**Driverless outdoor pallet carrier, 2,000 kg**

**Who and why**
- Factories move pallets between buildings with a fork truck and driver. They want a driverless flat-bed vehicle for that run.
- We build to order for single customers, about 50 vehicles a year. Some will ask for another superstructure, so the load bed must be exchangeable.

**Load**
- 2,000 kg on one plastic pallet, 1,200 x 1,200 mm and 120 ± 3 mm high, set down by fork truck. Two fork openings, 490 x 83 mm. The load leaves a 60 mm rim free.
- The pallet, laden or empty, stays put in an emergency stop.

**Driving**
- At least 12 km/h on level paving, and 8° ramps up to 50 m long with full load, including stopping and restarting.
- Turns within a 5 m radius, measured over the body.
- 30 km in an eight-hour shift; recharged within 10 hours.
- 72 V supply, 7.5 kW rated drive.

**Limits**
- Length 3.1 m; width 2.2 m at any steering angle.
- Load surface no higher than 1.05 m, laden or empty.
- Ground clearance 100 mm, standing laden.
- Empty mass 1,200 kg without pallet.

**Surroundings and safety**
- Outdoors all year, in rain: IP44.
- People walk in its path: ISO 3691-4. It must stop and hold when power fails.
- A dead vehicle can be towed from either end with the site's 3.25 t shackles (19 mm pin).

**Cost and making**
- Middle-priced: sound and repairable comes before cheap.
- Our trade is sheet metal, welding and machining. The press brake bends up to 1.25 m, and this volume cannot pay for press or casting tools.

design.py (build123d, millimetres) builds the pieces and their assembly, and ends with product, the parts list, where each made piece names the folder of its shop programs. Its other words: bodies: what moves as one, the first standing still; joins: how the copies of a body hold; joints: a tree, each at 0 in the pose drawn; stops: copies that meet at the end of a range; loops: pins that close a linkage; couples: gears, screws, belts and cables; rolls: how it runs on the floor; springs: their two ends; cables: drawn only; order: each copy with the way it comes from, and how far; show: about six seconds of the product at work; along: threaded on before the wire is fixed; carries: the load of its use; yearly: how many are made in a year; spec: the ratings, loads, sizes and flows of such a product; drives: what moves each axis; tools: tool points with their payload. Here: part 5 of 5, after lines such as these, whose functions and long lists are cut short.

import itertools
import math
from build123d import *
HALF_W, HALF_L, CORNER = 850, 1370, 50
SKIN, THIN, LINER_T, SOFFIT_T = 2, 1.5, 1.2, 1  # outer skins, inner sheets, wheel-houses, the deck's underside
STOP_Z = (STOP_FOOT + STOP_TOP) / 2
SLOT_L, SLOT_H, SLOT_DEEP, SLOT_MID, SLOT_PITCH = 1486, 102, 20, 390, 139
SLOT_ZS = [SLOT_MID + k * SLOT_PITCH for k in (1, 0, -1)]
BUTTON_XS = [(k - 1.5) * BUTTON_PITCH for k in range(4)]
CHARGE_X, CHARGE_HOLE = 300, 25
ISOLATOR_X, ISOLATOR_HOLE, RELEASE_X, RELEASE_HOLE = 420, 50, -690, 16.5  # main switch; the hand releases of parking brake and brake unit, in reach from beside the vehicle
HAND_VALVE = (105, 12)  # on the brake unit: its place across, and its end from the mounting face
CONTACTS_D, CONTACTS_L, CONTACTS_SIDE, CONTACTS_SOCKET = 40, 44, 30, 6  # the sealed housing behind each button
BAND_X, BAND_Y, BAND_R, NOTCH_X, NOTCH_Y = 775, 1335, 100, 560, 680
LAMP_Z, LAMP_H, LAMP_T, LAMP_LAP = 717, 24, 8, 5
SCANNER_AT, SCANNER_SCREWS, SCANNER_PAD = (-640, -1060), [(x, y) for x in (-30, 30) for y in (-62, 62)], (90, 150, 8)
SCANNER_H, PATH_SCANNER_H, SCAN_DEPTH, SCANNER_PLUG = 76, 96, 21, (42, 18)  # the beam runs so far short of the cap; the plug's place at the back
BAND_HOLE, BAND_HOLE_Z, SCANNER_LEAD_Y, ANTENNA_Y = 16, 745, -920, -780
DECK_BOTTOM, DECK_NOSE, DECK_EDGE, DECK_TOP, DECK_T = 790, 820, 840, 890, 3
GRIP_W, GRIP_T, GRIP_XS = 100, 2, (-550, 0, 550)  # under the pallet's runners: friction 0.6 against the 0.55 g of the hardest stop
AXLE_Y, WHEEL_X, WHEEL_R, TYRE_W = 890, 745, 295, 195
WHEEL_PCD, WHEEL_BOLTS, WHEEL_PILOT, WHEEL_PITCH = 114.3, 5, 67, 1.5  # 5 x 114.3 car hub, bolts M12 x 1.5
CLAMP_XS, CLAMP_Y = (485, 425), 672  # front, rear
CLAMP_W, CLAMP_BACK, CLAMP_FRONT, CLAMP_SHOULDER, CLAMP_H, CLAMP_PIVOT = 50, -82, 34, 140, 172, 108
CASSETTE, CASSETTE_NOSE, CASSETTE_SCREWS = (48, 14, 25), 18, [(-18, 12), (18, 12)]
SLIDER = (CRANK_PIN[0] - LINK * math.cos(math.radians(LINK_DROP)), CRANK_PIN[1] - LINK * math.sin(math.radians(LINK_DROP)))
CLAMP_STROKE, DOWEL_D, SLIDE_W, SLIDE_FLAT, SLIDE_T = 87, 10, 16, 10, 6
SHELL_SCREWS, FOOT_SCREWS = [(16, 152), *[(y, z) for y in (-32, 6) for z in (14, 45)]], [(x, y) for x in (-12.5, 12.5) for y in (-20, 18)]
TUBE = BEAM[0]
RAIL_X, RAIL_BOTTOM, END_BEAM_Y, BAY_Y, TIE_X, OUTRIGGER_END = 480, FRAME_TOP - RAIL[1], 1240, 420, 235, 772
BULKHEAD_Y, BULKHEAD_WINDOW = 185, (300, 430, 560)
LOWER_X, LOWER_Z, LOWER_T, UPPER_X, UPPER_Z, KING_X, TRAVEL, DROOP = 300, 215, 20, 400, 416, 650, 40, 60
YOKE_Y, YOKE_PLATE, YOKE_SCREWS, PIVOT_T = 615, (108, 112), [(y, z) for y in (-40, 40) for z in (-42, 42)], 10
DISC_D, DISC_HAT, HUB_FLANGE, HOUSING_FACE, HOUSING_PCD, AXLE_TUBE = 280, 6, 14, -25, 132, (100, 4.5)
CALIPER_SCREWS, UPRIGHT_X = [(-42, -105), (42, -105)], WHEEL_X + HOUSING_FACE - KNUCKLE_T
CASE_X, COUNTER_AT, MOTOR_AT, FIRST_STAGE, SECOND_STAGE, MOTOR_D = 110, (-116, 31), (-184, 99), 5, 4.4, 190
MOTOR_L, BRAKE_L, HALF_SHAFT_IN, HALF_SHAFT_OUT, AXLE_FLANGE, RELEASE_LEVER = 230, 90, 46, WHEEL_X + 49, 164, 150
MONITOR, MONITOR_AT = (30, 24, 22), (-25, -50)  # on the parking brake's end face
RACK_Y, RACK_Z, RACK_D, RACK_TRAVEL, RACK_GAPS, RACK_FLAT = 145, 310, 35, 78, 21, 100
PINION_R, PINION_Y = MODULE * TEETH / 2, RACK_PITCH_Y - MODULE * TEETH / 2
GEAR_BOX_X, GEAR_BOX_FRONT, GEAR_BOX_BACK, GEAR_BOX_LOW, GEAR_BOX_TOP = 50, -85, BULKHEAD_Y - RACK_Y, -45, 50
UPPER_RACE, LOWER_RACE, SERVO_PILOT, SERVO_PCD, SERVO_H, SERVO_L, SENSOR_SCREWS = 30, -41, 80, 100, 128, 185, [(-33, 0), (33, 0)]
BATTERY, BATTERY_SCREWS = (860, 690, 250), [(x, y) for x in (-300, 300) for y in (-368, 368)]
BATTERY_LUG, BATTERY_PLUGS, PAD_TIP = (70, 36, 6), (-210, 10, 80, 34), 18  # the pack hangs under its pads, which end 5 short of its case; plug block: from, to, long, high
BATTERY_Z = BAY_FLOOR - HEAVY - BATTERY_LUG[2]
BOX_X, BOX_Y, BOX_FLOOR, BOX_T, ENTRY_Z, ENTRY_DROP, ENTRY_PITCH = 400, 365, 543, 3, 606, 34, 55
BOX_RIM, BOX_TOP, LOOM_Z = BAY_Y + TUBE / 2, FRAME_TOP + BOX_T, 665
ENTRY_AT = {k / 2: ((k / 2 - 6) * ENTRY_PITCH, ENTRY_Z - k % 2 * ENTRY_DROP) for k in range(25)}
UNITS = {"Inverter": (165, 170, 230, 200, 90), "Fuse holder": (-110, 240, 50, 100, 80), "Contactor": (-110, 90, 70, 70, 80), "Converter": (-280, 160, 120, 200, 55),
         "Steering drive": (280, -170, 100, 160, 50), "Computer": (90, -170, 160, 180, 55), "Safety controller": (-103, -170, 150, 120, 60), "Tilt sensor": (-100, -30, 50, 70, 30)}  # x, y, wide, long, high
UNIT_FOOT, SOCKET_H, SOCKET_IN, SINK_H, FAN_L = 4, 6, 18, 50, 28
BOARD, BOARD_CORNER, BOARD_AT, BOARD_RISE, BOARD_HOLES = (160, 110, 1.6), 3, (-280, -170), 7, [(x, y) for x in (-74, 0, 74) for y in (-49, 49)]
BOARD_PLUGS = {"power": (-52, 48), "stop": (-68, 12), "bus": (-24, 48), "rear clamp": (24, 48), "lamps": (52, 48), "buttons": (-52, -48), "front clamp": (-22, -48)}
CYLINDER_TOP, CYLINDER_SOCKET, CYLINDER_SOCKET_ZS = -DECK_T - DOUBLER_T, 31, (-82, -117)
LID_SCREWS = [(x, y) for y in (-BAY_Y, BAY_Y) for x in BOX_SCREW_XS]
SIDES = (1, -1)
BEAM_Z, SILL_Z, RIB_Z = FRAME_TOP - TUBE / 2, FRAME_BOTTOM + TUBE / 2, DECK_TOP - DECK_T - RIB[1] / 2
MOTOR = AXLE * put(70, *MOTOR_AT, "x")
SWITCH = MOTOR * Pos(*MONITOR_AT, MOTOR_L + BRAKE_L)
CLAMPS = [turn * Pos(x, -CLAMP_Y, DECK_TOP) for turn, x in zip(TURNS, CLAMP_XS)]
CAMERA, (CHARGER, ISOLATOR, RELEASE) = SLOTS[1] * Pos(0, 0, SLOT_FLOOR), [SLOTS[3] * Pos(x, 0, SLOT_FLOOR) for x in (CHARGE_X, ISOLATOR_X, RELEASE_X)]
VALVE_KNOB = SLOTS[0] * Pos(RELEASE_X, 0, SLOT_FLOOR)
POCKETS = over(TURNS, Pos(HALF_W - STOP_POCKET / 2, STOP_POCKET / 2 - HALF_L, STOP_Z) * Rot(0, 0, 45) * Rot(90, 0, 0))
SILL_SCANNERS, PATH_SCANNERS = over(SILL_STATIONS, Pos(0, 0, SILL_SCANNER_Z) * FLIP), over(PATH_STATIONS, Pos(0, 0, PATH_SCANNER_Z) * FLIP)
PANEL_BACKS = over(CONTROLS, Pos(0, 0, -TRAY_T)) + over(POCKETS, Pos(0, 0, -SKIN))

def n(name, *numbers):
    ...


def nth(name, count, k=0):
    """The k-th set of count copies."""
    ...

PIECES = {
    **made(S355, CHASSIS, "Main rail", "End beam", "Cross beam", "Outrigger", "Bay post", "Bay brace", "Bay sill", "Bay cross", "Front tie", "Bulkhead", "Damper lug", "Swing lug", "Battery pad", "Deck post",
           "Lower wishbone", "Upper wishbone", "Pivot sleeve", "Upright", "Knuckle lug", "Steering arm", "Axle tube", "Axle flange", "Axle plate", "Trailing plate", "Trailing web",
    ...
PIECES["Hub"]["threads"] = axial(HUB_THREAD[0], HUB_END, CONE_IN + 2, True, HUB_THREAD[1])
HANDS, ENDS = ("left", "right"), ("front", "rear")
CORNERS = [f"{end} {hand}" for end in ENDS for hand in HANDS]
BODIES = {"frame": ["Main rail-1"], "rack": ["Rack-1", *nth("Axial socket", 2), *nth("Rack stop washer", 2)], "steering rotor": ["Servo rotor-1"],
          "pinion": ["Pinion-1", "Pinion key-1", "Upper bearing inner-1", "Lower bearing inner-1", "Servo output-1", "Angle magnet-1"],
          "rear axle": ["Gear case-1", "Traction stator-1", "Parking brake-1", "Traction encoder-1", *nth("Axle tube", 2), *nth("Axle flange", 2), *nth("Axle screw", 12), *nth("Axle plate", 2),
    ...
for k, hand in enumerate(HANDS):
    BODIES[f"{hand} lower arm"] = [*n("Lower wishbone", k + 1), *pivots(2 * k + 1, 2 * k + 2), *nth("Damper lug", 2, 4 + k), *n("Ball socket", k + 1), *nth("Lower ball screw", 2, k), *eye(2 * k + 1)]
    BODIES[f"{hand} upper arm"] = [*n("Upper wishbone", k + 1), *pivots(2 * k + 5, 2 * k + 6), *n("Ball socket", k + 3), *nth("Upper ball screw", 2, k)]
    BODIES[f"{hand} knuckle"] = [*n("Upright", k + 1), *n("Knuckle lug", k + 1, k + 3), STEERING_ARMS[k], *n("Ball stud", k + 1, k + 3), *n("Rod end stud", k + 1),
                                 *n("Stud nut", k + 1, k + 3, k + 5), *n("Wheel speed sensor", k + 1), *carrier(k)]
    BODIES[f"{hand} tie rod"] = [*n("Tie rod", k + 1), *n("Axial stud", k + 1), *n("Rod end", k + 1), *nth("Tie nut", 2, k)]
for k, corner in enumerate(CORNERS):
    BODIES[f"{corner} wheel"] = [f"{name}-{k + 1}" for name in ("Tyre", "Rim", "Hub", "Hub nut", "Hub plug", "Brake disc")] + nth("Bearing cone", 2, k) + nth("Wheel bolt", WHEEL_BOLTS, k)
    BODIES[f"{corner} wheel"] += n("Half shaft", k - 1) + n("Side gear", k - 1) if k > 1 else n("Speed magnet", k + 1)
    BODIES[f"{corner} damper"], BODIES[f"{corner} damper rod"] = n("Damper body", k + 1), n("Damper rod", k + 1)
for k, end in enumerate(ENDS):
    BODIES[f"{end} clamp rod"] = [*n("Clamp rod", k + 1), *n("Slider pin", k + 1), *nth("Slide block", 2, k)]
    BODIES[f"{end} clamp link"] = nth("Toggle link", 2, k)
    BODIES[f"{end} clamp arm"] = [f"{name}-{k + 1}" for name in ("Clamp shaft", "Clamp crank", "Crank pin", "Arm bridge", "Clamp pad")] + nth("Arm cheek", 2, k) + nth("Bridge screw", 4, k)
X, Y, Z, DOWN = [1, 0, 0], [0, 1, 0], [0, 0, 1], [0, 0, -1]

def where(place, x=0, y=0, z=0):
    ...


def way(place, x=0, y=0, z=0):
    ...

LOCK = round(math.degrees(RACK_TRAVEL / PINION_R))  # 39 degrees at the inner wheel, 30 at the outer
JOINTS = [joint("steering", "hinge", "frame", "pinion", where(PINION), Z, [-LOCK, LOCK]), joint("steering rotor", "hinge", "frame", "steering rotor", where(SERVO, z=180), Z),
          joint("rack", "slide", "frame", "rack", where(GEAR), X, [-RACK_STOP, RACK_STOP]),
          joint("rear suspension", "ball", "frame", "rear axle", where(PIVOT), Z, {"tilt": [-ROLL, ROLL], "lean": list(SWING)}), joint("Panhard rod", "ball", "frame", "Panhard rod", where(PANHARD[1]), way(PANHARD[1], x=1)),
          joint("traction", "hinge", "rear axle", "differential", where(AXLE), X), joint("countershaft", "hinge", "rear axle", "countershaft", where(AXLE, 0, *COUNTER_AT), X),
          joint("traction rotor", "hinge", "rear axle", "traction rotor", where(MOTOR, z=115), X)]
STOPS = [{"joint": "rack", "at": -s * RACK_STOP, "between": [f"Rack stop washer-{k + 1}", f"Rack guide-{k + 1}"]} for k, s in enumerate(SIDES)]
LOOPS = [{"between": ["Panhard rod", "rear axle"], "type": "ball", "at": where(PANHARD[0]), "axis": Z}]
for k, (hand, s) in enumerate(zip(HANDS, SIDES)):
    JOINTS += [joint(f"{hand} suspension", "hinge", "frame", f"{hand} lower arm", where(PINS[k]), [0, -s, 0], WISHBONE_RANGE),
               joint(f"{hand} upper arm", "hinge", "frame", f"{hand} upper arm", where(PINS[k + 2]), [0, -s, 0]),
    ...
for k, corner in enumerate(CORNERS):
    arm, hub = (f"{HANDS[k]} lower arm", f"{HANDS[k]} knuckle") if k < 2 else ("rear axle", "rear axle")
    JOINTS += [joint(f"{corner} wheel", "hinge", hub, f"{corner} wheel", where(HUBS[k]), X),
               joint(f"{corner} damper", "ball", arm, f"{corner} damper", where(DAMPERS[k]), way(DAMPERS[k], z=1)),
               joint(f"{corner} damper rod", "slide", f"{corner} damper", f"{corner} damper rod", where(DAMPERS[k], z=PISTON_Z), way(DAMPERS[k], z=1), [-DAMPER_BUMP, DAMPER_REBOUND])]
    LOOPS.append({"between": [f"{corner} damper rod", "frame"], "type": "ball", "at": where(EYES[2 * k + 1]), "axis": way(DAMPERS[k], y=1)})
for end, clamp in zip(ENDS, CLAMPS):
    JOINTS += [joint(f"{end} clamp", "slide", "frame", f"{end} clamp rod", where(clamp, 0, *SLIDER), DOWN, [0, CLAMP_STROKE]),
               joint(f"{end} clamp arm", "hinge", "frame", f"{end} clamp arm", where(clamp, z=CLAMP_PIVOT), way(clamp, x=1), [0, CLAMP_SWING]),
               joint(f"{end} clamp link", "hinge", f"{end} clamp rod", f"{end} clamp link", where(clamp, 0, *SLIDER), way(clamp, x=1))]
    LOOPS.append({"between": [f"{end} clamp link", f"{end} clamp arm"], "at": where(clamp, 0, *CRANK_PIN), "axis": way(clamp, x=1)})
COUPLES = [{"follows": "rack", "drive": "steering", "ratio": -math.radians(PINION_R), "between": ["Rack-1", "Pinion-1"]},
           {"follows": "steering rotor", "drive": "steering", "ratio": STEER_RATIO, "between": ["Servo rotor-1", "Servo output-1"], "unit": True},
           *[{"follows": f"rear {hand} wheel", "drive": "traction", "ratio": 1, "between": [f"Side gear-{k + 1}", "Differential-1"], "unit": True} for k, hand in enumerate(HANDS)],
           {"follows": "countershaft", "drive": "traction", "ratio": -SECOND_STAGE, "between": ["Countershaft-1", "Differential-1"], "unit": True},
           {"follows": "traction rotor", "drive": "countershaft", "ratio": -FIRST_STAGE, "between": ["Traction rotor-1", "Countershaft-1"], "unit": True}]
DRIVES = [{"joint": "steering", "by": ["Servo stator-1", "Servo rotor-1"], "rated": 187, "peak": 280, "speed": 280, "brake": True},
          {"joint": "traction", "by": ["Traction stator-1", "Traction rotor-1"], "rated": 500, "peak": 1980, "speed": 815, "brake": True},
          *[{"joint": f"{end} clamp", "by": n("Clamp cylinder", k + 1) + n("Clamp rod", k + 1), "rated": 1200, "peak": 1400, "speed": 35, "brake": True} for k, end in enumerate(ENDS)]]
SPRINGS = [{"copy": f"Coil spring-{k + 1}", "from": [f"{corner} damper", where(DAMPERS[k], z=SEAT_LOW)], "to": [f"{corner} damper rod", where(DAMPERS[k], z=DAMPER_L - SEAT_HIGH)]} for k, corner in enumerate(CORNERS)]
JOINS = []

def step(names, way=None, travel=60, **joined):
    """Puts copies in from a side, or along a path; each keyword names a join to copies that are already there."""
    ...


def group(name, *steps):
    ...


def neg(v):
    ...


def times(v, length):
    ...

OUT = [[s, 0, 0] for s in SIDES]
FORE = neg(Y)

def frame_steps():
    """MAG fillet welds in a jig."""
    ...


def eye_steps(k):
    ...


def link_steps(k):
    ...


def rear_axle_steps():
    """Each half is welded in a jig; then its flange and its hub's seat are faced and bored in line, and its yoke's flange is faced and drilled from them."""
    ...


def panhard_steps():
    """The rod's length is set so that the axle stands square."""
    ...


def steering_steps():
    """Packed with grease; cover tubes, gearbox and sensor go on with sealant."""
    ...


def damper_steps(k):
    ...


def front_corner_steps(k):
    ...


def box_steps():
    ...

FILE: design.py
def shell_steps():
    """TIG seams with 5356 filler, ground flush; then the coat, which also parts the shell from the steel frame, and the fittings."""
    steps = [step("End ledge-1"), step("Side ledge-1", Z, weld="End ledge-1"), step("End ledge-2", Z, weld="Side ledge-1"), step("Side ledge-2", Z, weld=nth("End ledge", 2))]
    for k in (0, 1):
        own, side, end = k + 1, OUT[k], (FORE, Y)[k]
        panel, ledges = f"Side panel-{own}", n("End ledge", own) + n("Side ledge", own)
        steps += [step(f"End panel-{own}", end, weld=ledges[0]), step(f"End sill-{own}", DOWN, weld=f"End panel-{own}"),
                  step(panel, side, weld=ledges[1]), step(f"End band-{own}", Z, weld=ledges[0]), step(f"Scanner pad-{own}", Z, weld=ledges[0])]
    for k in (0, 1):
        own, other, side = k + 1, 2 - k, OUT[k]
        panel = f"Side panel-{own}"
        steps += [step(f"Fender-{own}", side, weld=[panel, f"End panel-{other}", f"End ledge-{other}"]), step(f"Stop fender-{own}", side, weld=[panel, f"End panel-{own}", f"Side ledge-{own}"]),
                  step(f"Stop pocket-{own}", way(POCKETS[k], z=-1), weld=[f"Stop fender-{own}", f"End panel-{own}"]),
                  step(f"Liner A-{own}", neg(side), weld=[panel, f"Fender-{own}"]), step(f"Liner B-{own}", neg(side), weld=[panel, f"Stop fender-{own}"]),
                  step(f"Side band-{own}", Z, 100, weld=[f"Side ledge-{own}", *nth("End band", 2)])]
    # Trays and lenses lie in an elastic polyurethane bed that lets them grow in the sun; it is drawn without its thickness
    for k, (side, end) in enumerate(zip(OUT, (FORE, Y))):
        trays = (["Control tray-1", "Camera tray-1", "Slot tray-1"], ["Charge tray-1", *n("Slot tray", 2, 3)])[k]
        steps += [step(trays, neg(end), 45, glue=f"End panel-{k + 1}"), step(f"Scanner-{k + 1}", Z), step(nth("Scanner screw", 4, k), Z, 20),
                  step(f"Antenna-{k + 1}", neg(side), 25), step(f"Antenna nut-{k + 1}", side, 20), step(f"Grommet-{k + 1}", neg(side), 15, snap=f"End band-{k + 1}")]
        for kind, out in (("End", end), ("Side", side)):
            steps.append(step(nth(f"{kind} lens", 2, k), out, 20, glue=f"{kind} band-{k + 1}"))
            steps += [step(f"{kind} LED strip-{j}", neg(out), 20, glue=f"{kind} lens-{j}") for j in (2 * k + 1, 2 * k + 2)]
        out, stop = way(POCKETS[k], z=1), f"Stop body-{k + 1}"
        steps += [step(f"Stop guard-{k + 1}", out), step([stop, f"Stop head-{k + 1}"], out), step(f"Ring nut-{k + 5}", neg(out), 20), step(f"Contact block-{k + 5}", [times(neg(out), 15), times(neg(side), 400), times(DOWN, 500)], clamp=stop)]
    operators = [["Key switch-1"], *[[f"Button body-{k + 1}", f"{cap} cap-1"] for k, cap in enumerate(("Start", "Halt", "Reset"))]]
    for k, unit in enumerate(operators):
        steps += [step(unit, FORE), step(f"Ring nut-{k + 1}", Y, 20), step(f"Contact block-{k + 1}", Y, 15, clamp=unit[0])]
    return [*steps, step(["Camera-1", "Camera window-1"], FORE), step(nth("Camera screw", 2), Y, 25), step("Charge socket-1", Y), step("Socket nut-1", FORE, 40),
            step("Isolator-1", Y, 70), step("Isolator nut-1", FORE, 65), step("Release knob-1", Y), step("Knob nut-1", FORE, 45),
            step("Release knob-2", FORE), step("Knob nut-2", Y, 45)]


def clamp_steps(k):
    side, own = OUT[k], lambda name: f"{name}-{k + 1}"
    back, links, cheeks = way(CLAMPS[k], y=-1), nth("Toggle link", 2, k), nth("Arm cheek", 2, k)
    steps = [step([own("Clamp cylinder"), own("Clamp rod")], DOWN, 180), step(nth("Cylinder screw", 4, k), DOWN, 20), step(own("Slider pin"), side, 40, press=own("Clamp rod")), step(links[0], side, 20),
             group(f"{ENDS[k]} crank", step(own("Clamp crank")), step(own("Clamp shaft"), side), step(own("Crank pin"), side, 25, press=own("Clamp crank"))),
             step(f"@{ENDS[k]} crank", neg(side)), step(links[1], neg(side), 20), step(own("Sensor cassette"), Z, 200)]
    for j, (shell, out) in enumerate((("Clamp cover", side), ("Clamp body", neg(side)))):
        name = f"{ENDS[k]} {shell.lower()}"
        steps += [step(f"Slide block-{2 * k + j + 1}", out, 15, press=own("Slider pin")), group(name, step(own(shell)), step(f"Clamp bush-{2 * k + j + 1}", neg(out), 30, press=own(shell))), step(f"@{name}", out)]
    return [*steps, step(nth("Clamp screw", len(SHELL_SCREWS), k), side, 40), step(nth("Foot screw", 4, k), DOWN, 35), step(cheeks[0], side, 20), step(own("Arm bridge"), Z), step(nth("Bridge screw", 2, 2 * k), side, 25),
            step(cheeks[1], neg(side), 20), step(nth("Bridge screw", 2, 2 * k + 1), neg(side), 25), step(own("Clamp pad"), DOWN, 20), step(nth("Cassette screw", 2, k), back, 25)]


def deck_steps():
    """Built upside down on a flat table; the ribs are stitch-welded to the sheets."""
    sheets = ["Front deck end-1", "Rear deck end-1"]
    steps = [step("Deck middle-1"), step(sheets[0], FORE, weld="Deck middle-1"), step(sheets[1], Y, weld="Deck middle-1"), step(nth("Long stringer", 3), DOWN, 120, weld="Deck middle-1")]
    for k, end in enumerate((FORE, Y)):
        sheet, ribs = sheets[k], nth("Deck rib", 2, k)
        steps += [step(ribs[0], DOWN, 120, weld=[sheet, *nth("Long stringer", 3)]), step(ribs[1], DOWN, 120, weld=sheet), step(nth("Short stringer", 3, k), DOWN, 120, weld=ribs),
                  step(f"Clamp doubler-{k + 1}", DOWN, 120, weld=[sheet, ribs[0]]), *[step(n("Deck pad", 2 * k + j + 1, 2 * k + j + 5), DOWN, weld=ribs[j]) for j in (0, 1)],
                  step(f"Deck lip-{k + 1}", end, weld=sheet), step(f"Deck nose-{k + 1}", Z, weld=[sheet, f"Deck lip-{k + 1}"]), step(f"End soffit-{k + 1}", DOWN, weld=[sheet, f"Deck lip-{k + 1}"])]
    steps += [step(f"Side soffit-{k + 1}", DOWN, weld=["Deck middle-1", sheets[k]]) for k in (0, 1)]
    return [*steps, step(nth("Grip strip", len(GRIP_XS)), Z, 20, glue="Deck middle-1"), *clamp_steps(0), *clamp_steps(1)]


# The battery is changed from below, over a pit or on wheel lifts: after the belly plate, its plugs and its four screws it comes down on a lift table. Deck, box, loom and brake lines stay in place.
# For repairs the deck is slung under its overhang and lifts off onto trestles, after its eight bolts and the plugs of the two cylinders: that opens the electrical box, the steering gear and the motor.
# Without power, and only once the vehicle is hitched, the locked knob at the rear corner frees the parking brake for towing, and the one at the front corner lets the brake unit's pressure go. A clamp lets go of its pallet after the four screws of its bridge.
# Wheels, brakes, ball joints and dampers are reached through the arches; only the wishbone pins need the shell lifted, after its ten screws.
ORDER = [*frame_steps(), *damper_steps(2), *damper_steps(3),
         group("rear axle", *rear_axle_steps()), step("@rear axle", DOWN, 400), *link_steps(1), *eye_steps(5), *eye_steps(7), *panhard_steps(),
         group("steering gear", *steering_steps()), step("@steering gear", [times(FORE, 10), times(Z, 500)]), step(nth("Guide shim", 2), Z, 100), step(nth("Bulkhead screw", 8), Y, 30),
         step("Brake unit-1", [times(Y, 10), times(Z, 500)]), step(nth("Bulkhead screw", 4, 2), FORE, 30), step(n("Edge guard", 1), Z, 30, clamp="Bulkhead-1"), step(n("Edge guard", 2), Z, 30, clamp="Bulkhead-2"),
         *front_corner_steps(0), *front_corner_steps(1), step(n("Scanner", 3, 4) + nth("Path scanner", 2), DOWN, 110), step(nth("Scanner screw", 8, 1) + nth("Scanner screw", 8, 2), DOWN, 20),
         group("electrical box", *box_steps()), step("@electrical box", Z, 260), step(nth("Lid spacer", len(LID_SCREWS)), Z, 20),
         group("lid", step("Box lid-1"), step("Lid gasket-1", DOWN, glue="Box lid-1")), step("@lid", Z), step(nth("Lid screw", len(LID_SCREWS)), Z, 20),
         *[each for k in range(4) for each in (step(n("Rim", k + 1) + n("Tyre", k + 1), OUT[k % 2], 200), step(nth("Wheel bolt", WHEEL_BOLTS, k), OUT[k % 2]))],
         group("shell", *shell_steps()), step("@shell", Z, 650), step(nth("Shell screw", 10), Z, 20),
         step(nth("Deck shim", 8), Z, 20), group("deck", *deck_steps()), step("@deck", Z, 150), step(nth("Deck washer", 8), DOWN, 20), step(nth("Deck bolt", 8), DOWN, 225),
         step("Battery-1", DOWN, 380), step(nth("Battery screw", 4), DOWN, 25), step("Belly plate-1", DOWN), step(nth("Belly screw", 6), DOWN, 15),
         step("Pallet-1", X, 1500, rests=nth("Grip strip", len(GRIP_XS)))]

# ---- Product: cables and brake lines
# 72 V rail (87.6 V on charge): battery (200 Ah, 250 A for a minute) -> isolator -> fuse 250 A -> contactor -> inverter on 35 mm2 (110 A rated, 250 A peak; 450 A in the phases, on 50 mm2)
# and steering drive on 4 mm2 (16 A, 50 A peak). The key switches the battery's own relay, so with the key off every rail is dead.
# The minus returns through the inverter's stud. The rail floats, watched by the battery's insulation monitor; a strap bonds the motor to the frame across the lined bearings.
# 24 V rail, on two-core leads: converter behind the fuse, 33 A, a breaker at each output -> computer (2 A), brake unit (9 A), safety controller (7 A), vehicle board (9 A) and fans (0.7 A).
# 5 V rail: a converter on the vehicle board, 0.5 A, for its controller and its CAN transceiver.
# Traction motor: inverter. Steering motor, its brake and its encoder: steering drive, on one hybrid cable. Brake unit: 24 V rail, CAN, and a release line from the safety controller.
# Clamp cylinders and their cassettes: one bridge and one brake switch each on the vehicle board. Lamps, key and buttons: vehicle board. Camera and antennas: computer.
# The safety controller reads, in two channels each: stop buttons, scanners, traction encoder (which it passes on to the inverter), front wheel speeds, steering angle, tilt and the parking brake's monitor;
# and Start and Reset by their second contacts. From these it knows standstill, picks the scanners' fields and watches the speed, whatever the computer asks.
# The scanners under the ends watch the path, those under the sills the flanks, and those in the recesses what overhangs at the deck's height.
# A stop takes the traction's torque off, opens the loop that feeds the clamps' bridges and brakes, and drops the brake unit's release: its accumulator brakes all four wheels at 0.35 g, after 0.25 s.
# The path fields reach 4.7 m beyond the corners. With 10 % for wear and 0.1 m for the scanner, a stop from 15 km/h takes 4.1 m on the level and 4.4 m down 2 degrees; from 10 km/h, 3.4 m down 10 degrees.
# So it allows 15 km/h to 2 degrees of slope and 10 km/h to 10 degrees, and 0.15 g in bends: 15 km/h from a radius of 12 m, 7 km/h at full lock. Beyond these it stops the vehicle.
# The steering holds its course until standstill. Then the safety controller drops its torque, the contactor and the parking brake. Boards and lamps stay on.
# Unless the hand valve is pulled, the accumulator bleeds down only after the monitor has reported the parking brake shut, and no start is allowed without that report: with the hand release pulled the vehicle does not drive.
# The inverter sheds 300 W through the box's floor into the heat sink, 21 K over the air; the other units shed 120 W through floor and walls, in the fans' draught.
# Brake lines are steel pipe along the frame and hose at the wheels. They and the cables are tied to the nearest member; ties, lugs, plugs and the pipe are not drawn as such

LAYERS = itertools.cycle(range(LOOM_Z - 12, LOOM_Z + 24, 7))  # the loom's cables lie over one another under the lid


def lead(d, finish, *corners):
    """A cable through corners (x, y, z and, off the frame, a body), each rounded to four and a half diameters."""
    layer = next(LAYERS)
    at, on = [Vector(c[0], c[1], layer if c[2] == LOOM_Z else c[2]) for c in corners], [c[3] if len(c) > 3 else "frame" for c in corners]
    legs = [b - a for a, b in zip(at, at[1:])]
    point = lambda k, p, leg: [on[k], [round(v, 2) for v in p], [round(v, 4) for v in leg.normalized()]]
    through = [point(0, at[0], legs[0])]
    for k, (a, b) in enumerate(zip(legs, legs[1:]), 1):
        back = min(4.5 * d * math.tan(math.radians(a.get_angle(b)) / 2), a.length * (0.95 if k == 1 else 0.49), b.length * (0.95 if k == len(legs) - 1 else 0.49))
        if back > 0.01:
            through += [point(k, at[k] - a.normalized() * back, a), point(k, at[k] + b.normalized() * back, b)]
    return {"d": d, "finish": finish, "through": [*through, point(-1, at[-1], legs[-1])]}


def port(name, dx, end):
    """From a plug on top of a unit, near its front (-1) or rear (1) end, up to the loom."""
    x, y, _, l, h = UNITS[name]
    return [(x + dx, y + end * (l / 2 - SOCKET_IN), z) for z in (BOX_FLOOR + h, LOOM_Z)]


def terminal(k, end):
    """One of the twelve plugs in the safety controller's front (-1) or rear (1) row."""
    return port("Safety controller", 12 * (k - 5.5), end)


def plug(name, dx=0):
    x, y = BOARD_PLUGS[name]
    return [(BOARD_AT[0] + x + dx, BOARD_AT[1] + y, z) for z in (BOX_FLOOR + BOARD_RISE + BOARD[2], LOOM_Z)]


def leave(k, end):
    """From the loom out through gland k of the front (-1) or rear (1) wall."""
    x, z = ENTRY_AT[k]
    return [(x, end * 280, LOOM_Z), (x, end * 330, z), (x, end * 480, z)]


def link(d, finish, a, b):
    return lead(d, finish, *a, *b[::-1])


POWER, SIGNAL, SAFETY, EARTH, HOSE = "orange rubber", "grey plastic", "yellow plastic", "green plastic", "black rubber"
ENTRY_XS, WINDOW_Z = [ENTRY_AT[k][0] for k in range(13)], BULKHEAD_WINDOW[2] - 20
PACK_PLUG, KEY_PLUG_Y = (BATTERY[1] / 2, BATTERY_Z + BATTERY[2] + BATTERY_PLUGS[3] / 2), (BATTERY[1] - BATTERY_PLUGS[2]) / 2
MOTOR_Y, MOTOR_Z, BRAKE_X, ENCODER_X = AXLE_Y + MOTOR_AT[0], WHEEL_R + MOTOR_AT[1], *[where(MOTOR, z=MOTOR_L + z)[0] for z in (BRAKE_L / 2, BRAKE_L + 13)]
LEVER = where(MOTOR, 8 - RELEASE_LEVER, 6, MOTOR_L + BRAKE_L - 16)
RACK_AT, RAIL_FACE, SWITCH_PLUG = RACK_Y - AXLE_Y + PINION_Y, RAIL_X - TUBE / 2, where(SWITCH, -MONITOR[0] / 2, 0, MONITOR[2] / 2)
BUTTON_BACK, BUTTON_SIDE, BUTTON_REACH = *[where(PANEL_BACKS[0], z=-z)[1] for z in (CONTACTS_L + CONTACTS_SOCKET, CONTACTS_SIDE)], CONTACTS_D / 2 + CONTACTS_SOCKET
CABLES = [
    lead(12, POWER, (-110, *PACK_PLUG), (-110, 470, PACK_PLUG[1]), (7 - RAIL_FACE, 660, 660), (7 - RAIL_FACE, 1020, 660), (-ISOLATOR_X - 12, 1120, 660), (-ISOLATOR_X - 12, 1210, SLOT_ZS[0]), where(ISOLATOR, x=12, z=-60)),
    lead(12, POWER, where(ISOLATOR, x=-12, z=-60), (12 - ISOLATOR_X, 1190, SLOT_ZS[0]), (12 - ISOLATOR_X, 1090, 680), (7 - RAIL_FACE, 980, 680), (7 - RAIL_FACE, 620, 680), (ENTRY_XS[4], 520, ENTRY_Z), (ENTRY_XS[4], 290, ENTRY_Z)),
    lead(12, POWER, (-15, *PACK_PLUG), (-15, 430, PACK_PLUG[1]), (ENTRY_XS[7], 500, PACK_PLUG[1]), (ENTRY_XS[7], 500, ENTRY_Z), (ENTRY_XS[7], 270, ENTRY_Z)),
    lead(12, POWER, (-110, 190, ENTRY_Z), (-110, 125, ENTRY_Z)), lead(12, POWER, (-75, 90, ENTRY_Z), (50, 90, ENTRY_Z)),
    *[lead(12, POWER, (x, 270, ENTRY_Z), (x, 480, ENTRY_Z), (x + 25, 540, 680), (x + 25, MOTOR_Y - 50, 680), (x + 25, MOTOR_Y - 102, 520, "rear axle"), (x + 25, MOTOR_Y - 102, MOTOR_Z + 40, "rear axle")) for x in ENTRY_XS[8:11]],
    lead(12, POWER, (-CHARGE_X, HALF_L - SLOT_DEEP - 32, SLOT_ZS[0]), (-CHARGE_X, 1240, SLOT_ZS[0]), (7 - RAIL_FACE, 1020, 612), (7 - RAIL_FACE, 640, 612), (-185, 480, PACK_PLUG[1]), (-185, *PACK_PLUG)),
    lead(6, EARTH, (-28, BAY_Y + TUBE / 2, BEAM_Z), (-28, 620, BEAM_Z), (-28, 850, 620), (-28, 800, 500, "rear axle"), (-28, 800, 417.5, "rear axle")),
    link(8, POWER, port("Fuse holder", 0, -1), port("Converter", 40, 1)), link(8, POWER, port("Contactor", 0, -1), port("Steering drive", -25, 1)),
    link(8, POWER, port("Inverter", -60, 1), port("Converter", 15, 1)), link(8, POWER, port("Inverter", 0, -1), port("Steering drive", -40, 1)),
    link(7, HOSE, port("Converter", -40, -1), plug("power")), link(7, SAFETY, terminal(3, -1), plug("stop")),
    link(6, HOSE, port("Converter", 15, -1), port("Computer", -60, 1)), link(8, HOSE, port("Converter", 40, -1), terminal(0, 1)),
    link(5, SAFETY, terminal(1, 1), port("Contactor", 0, 1)), link(5, SAFETY, terminal(6, 1), port("Inverter", -90, -1)),
    link(5, SAFETY, terminal(10, -1), port("Steering drive", -25, -1)), link(5, SIGNAL, terminal(11, -1), port("Computer", 0, -1)),
    link(5, SAFETY, terminal(3, 1), port("Tilt sensor", 0, 1)), link(7, SIGNAL, terminal(7, 1), port("Inverter", 100, -1)),
    link(5, SIGNAL, plug("bus"), port("Computer", -30, 1)), link(5, SIGNAL, port("Computer", 60, 1), port("Steering drive", 0, 1)), link(5, SIGNAL, port("Steering drive", 25, 1), port("Inverter", 60, -1)),
    lead(5, SIGNAL, *port("Inverter", -90, 1), (ENTRY_XS[3], 225, LOOM_Z), *leave(3, 1), (-145, 480, PACK_PLUG[1]), (-145, *PACK_PLUG)),
    lead(7, SAFETY, *terminal(10, 1), *leave(11, 1), (ENCODER_X, 560, 680), (ENCODER_X, MOTOR_Y + 50, 680), (ENCODER_X, MOTOR_Y, 520, "rear axle"), (ENCODER_X, MOTOR_Y, MOTOR_Z + 34, "rear axle")),
    lead(7, SAFETY, *terminal(5, 1), *leave(5, 1), (-55, 560, 735), (BRAKE_X, MOTOR_Y + 50, 735), (BRAKE_X, MOTOR_Y, 560, "rear axle"), (BRAKE_X, MOTOR_Y, MOTOR_Z + 80, "rear axle")),
    lead(5, SAFETY, *terminal(8, 1), *leave(8.5, 1), (ENTRY_AT[8.5][0], 540, ENTRY_AT[8.5][1]), (380, 540, ENTRY_AT[8.5][1]), (380, 590, 640), (380, 680, 640), (*SWITCH_PLUG[:2], 520, "rear axle"), (*SWITCH_PLUG, "rear axle")),
    lead(6, HOSE, where(RELEASE, z=-40), (-RELEASE_X, 1260, SLOT_ZS[0]), (420, 1260, SLOT_ZS[0]), (420, 1020, 620), (LEVER[0], 850, LEVER[2], "rear axle"), (*LEVER, "rear axle")),
    lead(5, HOSE, *port("Converter", -40, 1), *leave(11.5, 1), (ENTRY_AT[11.5][0], 480, 515), (285, 380, 515), (285, 298, 515)),
    lead(12, POWER, *port("Steering drive", 25, -1), (55, -150, LOOM_Z), *leave(7, -1), (34, -600, 700), (34, RACK_AT + 34, 700), (34, RACK_AT + 34, RACK_Z + GEAR_BOX_TOP + SERVO_H + 135)),
    lead(5, SAFETY, *terminal(6, -1), *leave(5, -1), (-128, -600, 250), (-128, RACK_AT, 250), (-24, RACK_AT, 250)),
    lead(7, HOSE, *port("Converter", -15, -1), *leave(4, -1), (-110, -900, ENTRY_Z), (-20, -1025, 520), (-20, -1025, RACK_Z + 48)),
    lead(5, SIGNAL, *port("Steering drive", 0, -1), (110, -225, LOOM_Z), *leave(8, -1), (110, -900, ENTRY_Z), (20, -1025, 520), (20, -1025, RACK_Z + 48)),
    lead(5, SIGNAL, *port("Computer", -60, -1), (-165, -225, LOOM_Z), *leave(3, -1), (-165, -1200, ENTRY_Z), (0, -1200, SLOT_MID), (0, SLOT_DEEP - HALF_L, SLOT_MID)),
    lead(7, SIGNAL, *plug("buttons"), *leave(2, -1), (-220, -1130, ENTRY_Z), (BUTTON_XS[0], -1220, SLOT_ZS[0]), (BUTTON_XS[0], BUTTON_BACK, SLOT_ZS[0])),
    lead(5, SAFETY, *terminal(4, -1), *leave(2.5, -1), (-175, -640, WINDOW_Z), (-175, -1120, WINDOW_Z), (BUTTON_XS[3], -1200, 480), (BUTTON_XS[3], -1250, SLOT_ZS[0]), (BUTTON_XS[3], BUTTON_BACK, SLOT_ZS[0])),
    lead(5, SIGNAL, (BUTTON_XS[0] - BUTTON_REACH, BUTTON_SIDE, SLOT_ZS[0]), (-195, BUTTON_SIDE, SLOT_ZS[0]), (-195, -640, SLOT_ZS[0]), (-250, -420, PACK_PLUG[1]), (-250, KEY_PLUG_Y, PACK_PLUG[1]),
         (BATTERY_PLUGS[0], KEY_PLUG_Y, PACK_PLUG[1])),
    lead(5, SAFETY, *terminal(5, -1), *leave(4.5, -1), (-82, -640, WINDOW_Z), (-82, -900, WINDOW_Z), (0, -1025, 480), (0, -1025, RACK_Z + 48)),
    *[lead(5, SIGNAL, (a + BUTTON_REACH, BUTTON_SIDE, SLOT_ZS[0]), (b - BUTTON_REACH, BUTTON_SIDE, SLOT_ZS[0])) for a, b in zip(BUTTON_XS, BUTTON_XS[1:])],
]
for k, (hand, s) in enumerate(zip(HANDS, SIDES)):
    # Hose and lead follow the upper wishbone and cross to the knuckle on the kingpin's axis, so that steering only twists them.
    arm, knuckle, hole, port_x = f"{hand} upper arm", f"{hand} knuckle", (9, 1)[k], WHEEL_X + HOUSING_FACE + 1
    CABLES += [
        lead(5, SAFETY, *terminal((8, 1)[k], -1), (ENTRY_XS[hole], -230, LOOM_Z), *leave(hole, -1), (ENTRY_XS[hole], -740, ENTRY_Z), (s * 300, -800, 520), (s * 370, -790, 432), (s * 450, -745, 432, arm), (s * 590, -825, 432, arm), (s * 610, -860, 487, arm),
             (s * KING_X, -AXLE_Y, 487, knuckle), (s * 705, -860, 470, knuckle), (s * 690, -800, 380, knuckle), (s * 650, -830, 315, knuckle), (s * 650, -AXLE_Y, WHEEL_R, knuckle), (s * (UPRIGHT_X - 22), -AXLE_Y, WHEEL_R, knuckle)),
        lead(8, HOSE, (40 * s - 105, -1003, RACK_Z), (40 * s - 105, -935, RACK_Z), (s * 250, -935, RACK_Z), (s * 350, -980, 436), (s * 450, -1035, 434, arm), (s * 570, -965, 434, arm), (s * 605, -925, 470, arm),
             (s * KING_X, -AXLE_Y, 470, knuckle), (s * 710, -915, 460, knuckle), (s * 690, -1035, 380, knuckle), (s * 675, -1032, WHEEL_R, knuckle), (s * port_x, -1032, WHEEL_R, knuckle)),
        lead(8, HOSE, (15 * s - 105, -1003, RACK_Z), (15 * s - 105, -915, RACK_Z), (s * 235, -860, 522), (s * 235, -640, 522), (s * 330, -500, 522), (s * 330, 500, 522), (s * 330, 500, 350), (s * 130, 480, 350),
             (s * 130, YOKE_Y, 325, "rear axle"), (s * 600, YOKE_Y, 325, "rear axle"), (s * 600, 748, WHEEL_R, "rear axle"), (s * port_x, 748, WHEEL_R, "rear axle"))]

for end, t, clamp_x in zip(ENDS, SIDES, CLAMP_XS):
    turned = lambda *corners: [(t * x, t * y, z) for x, y, z in corners]
    out, own = lambda k: leave(6 + t * (k - 6), -t), lambda k: terminal(5.5 + t * (k - 5.5), -t)
    plug_x, plug_z = SCANNER_PLUG
    sill_plug, path_plug = where(SILL_SCANNERS[0], plug_x, 0, plug_z), where(PATH_SCANNERS[0], plug_x, 0, plug_z)
    side_x, end_y, motor_y, cassette_y = BAND_X - 4, 4 - BAND_Y, SLIDER[0] - 41 - CLAMP_Y, CLAMP_BACK - CASSETTE[1] / 2 - CLAMP_Y
    CABLES += [
        lead(5, HOSE, *plug("lamps", 3 * t), *turned((330, -215, LOOM_Z)), *out(12), *turned((330, -640, LAMP_Z), (330, -850, LAMP_Z), (side_x, -850, LAMP_Z))),
        lead(5, HOSE, *turned((side_x, -740, LAMP_Z), (735, -740, LAMP_Z), (735, -40, LAMP_Z), (side_x, -40, LAMP_Z))),
        lead(5, HOSE, *turned((side_x, -1150, LAMP_Z), (700, -1150, LAMP_Z), (560, -1290, LAMP_Z), (560, end_y, LAMP_Z))),
        lead(5, HOSE, *turned((350, end_y, LAMP_Z), (350, -1295, LAMP_Z), (-120, -1295, LAMP_Z), (-120, end_y, LAMP_Z))),
        lead(7, HOSE, *plug(f"{end} clamp"), *turned((275, -220, LOOM_Z)), *out(11), *turned((275, -640, 760), (275, motor_y, 760), (clamp_x - CYLINDER_SOCKET, motor_y, 760))),
        lead(4, SIGNAL, *turned((clamp_x, cassette_y, DECK_TOP - CASSETTE_NOSE), (clamp_x, cassette_y, 845), (clamp_x - 70, motor_y, 845), (clamp_x - 70, motor_y, 795), (clamp_x - CYLINDER_SOCKET, motor_y, 795))),
        lead(7, SAFETY, *own(9), *turned((220, -220, LOOM_Z)), *out(10), *turned((RAIL_FACE - 4, -600, 638), (RAIL_FACE - 4, -1255, 638), (735, -1255, STOP_Z)), where(POCKETS[t < 0], z=-SKIN - CONTACTS_L - CONTACTS_SOCKET)),
        lead(7, SAFETY, *own(0), *turned((-330, -220, LOOM_Z)), *out(0),
             *turned((-330, -640, LAMP_Z), (-330, SCANNER_LEAD_Y, LAMP_Z), (-480, SCANNER_LEAD_Y, BAND_HOLE_Z), (SCANNER_AT[0], SCANNER_LEAD_Y, BAND_HOLE_Z), (SCANNER_AT[0], SCANNER_AT[1] + 52, BAND_HOLE_Z - 5))),
        lead(7, SAFETY, *own(7), *turned((138, -230, LOOM_Z)), *out(8.5), *turned((138, -640, WINDOW_Z), (138, -1130, WINDOW_Z), (138, -1130, 440), (0, -1098, 330), (0, -1098, path_plug[2]), path_plug)),
        lead(7, SAFETY, *own(2), *turned((ENTRY_AT[1.5][0], -230, LOOM_Z)), *out(1.5)[:2],
             *turned(*[(x, -505, ENTRY_AT[1.5][1]) for x in (ENTRY_AT[1.5][0], -570)], (-570, sill_plug[1], 450), (-570, *sill_plug[1:]), sill_plug)),
        lead(5, HOSE, *port("Computer", 15 + 15 * t, 1), *out(6), *turned((0, -640, BAND_HOLE_Z), (-200, ANTENNA_Y, BAND_HOLE_Z), (16 - NOTCH_X, ANTENNA_Y, BAND_HOLE_Z)))]

# From its knob the hand valve's Bowden cable passes before the end post and through the bulkhead's window
CABLES.append(lead(6, HOSE, where(VALVE_KNOB, z=-40), (RELEASE_X, -1280, SLOT_ZS[0]), (-480, -1280, SLOT_ZS[0]), (-150, -1280, 330), (-HAND_VALVE[0], -1150, RACK_Z),
                   (-HAND_VALVE[0], HAND_VALVE[1] - BULKHEAD_Y - AXLE_Y, RACK_Z)))

PAYLOAD = 2000
product = {
    "name": "Outdoor heavy-load mobile robot platform, 2,000 kg", "yearly": 50, "pieces": PIECES, "bodies": BODIES, "joins": JOINS, "joints": JOINTS, "stops": STOPS, "loops": LOOPS,
    "couples": COUPLES, "drives": DRIVES, "springs": SPRINGS, "cables": CABLES, "order": ORDER,
    "rolls": {"along": FORE, "wheels": [[f"{corner} wheel", f"Tyre-{k + 1}"] for k, corner in enumerate(CORNERS)], "driven_by": "rear left wheel"},  # both rear wheels drive
    "tools": [{"on": "Deck middle-1", "at": [0, 0, DECK_TOP], "payload_kg": PAYLOAD}],
    "carries": [{"on": ["Pallet-1"], "newtons": PAYLOAD * 9.81}],
    "show": [{"move": {"front clamp": CLAMP_STROKE, "rear clamp": CLAMP_STROKE, "steering": LOCK}, "seconds": 2.5}, {"move": {"front clamp": 0, "rear clamp": 0, "steering": -LOCK}, "seconds": 2.5},
             {"move": {"steering": 0}, "seconds": 0.8}, {"light": True, "seconds": 0.3}, {"move": {"traction": 360}, "seconds": 1.5}],
    "spec": {"size": [2 * HALF_W, 2 * HALF_L, None], "grams": 1082000, "volts": 72, "watts": 7500, "ip": 44},
}
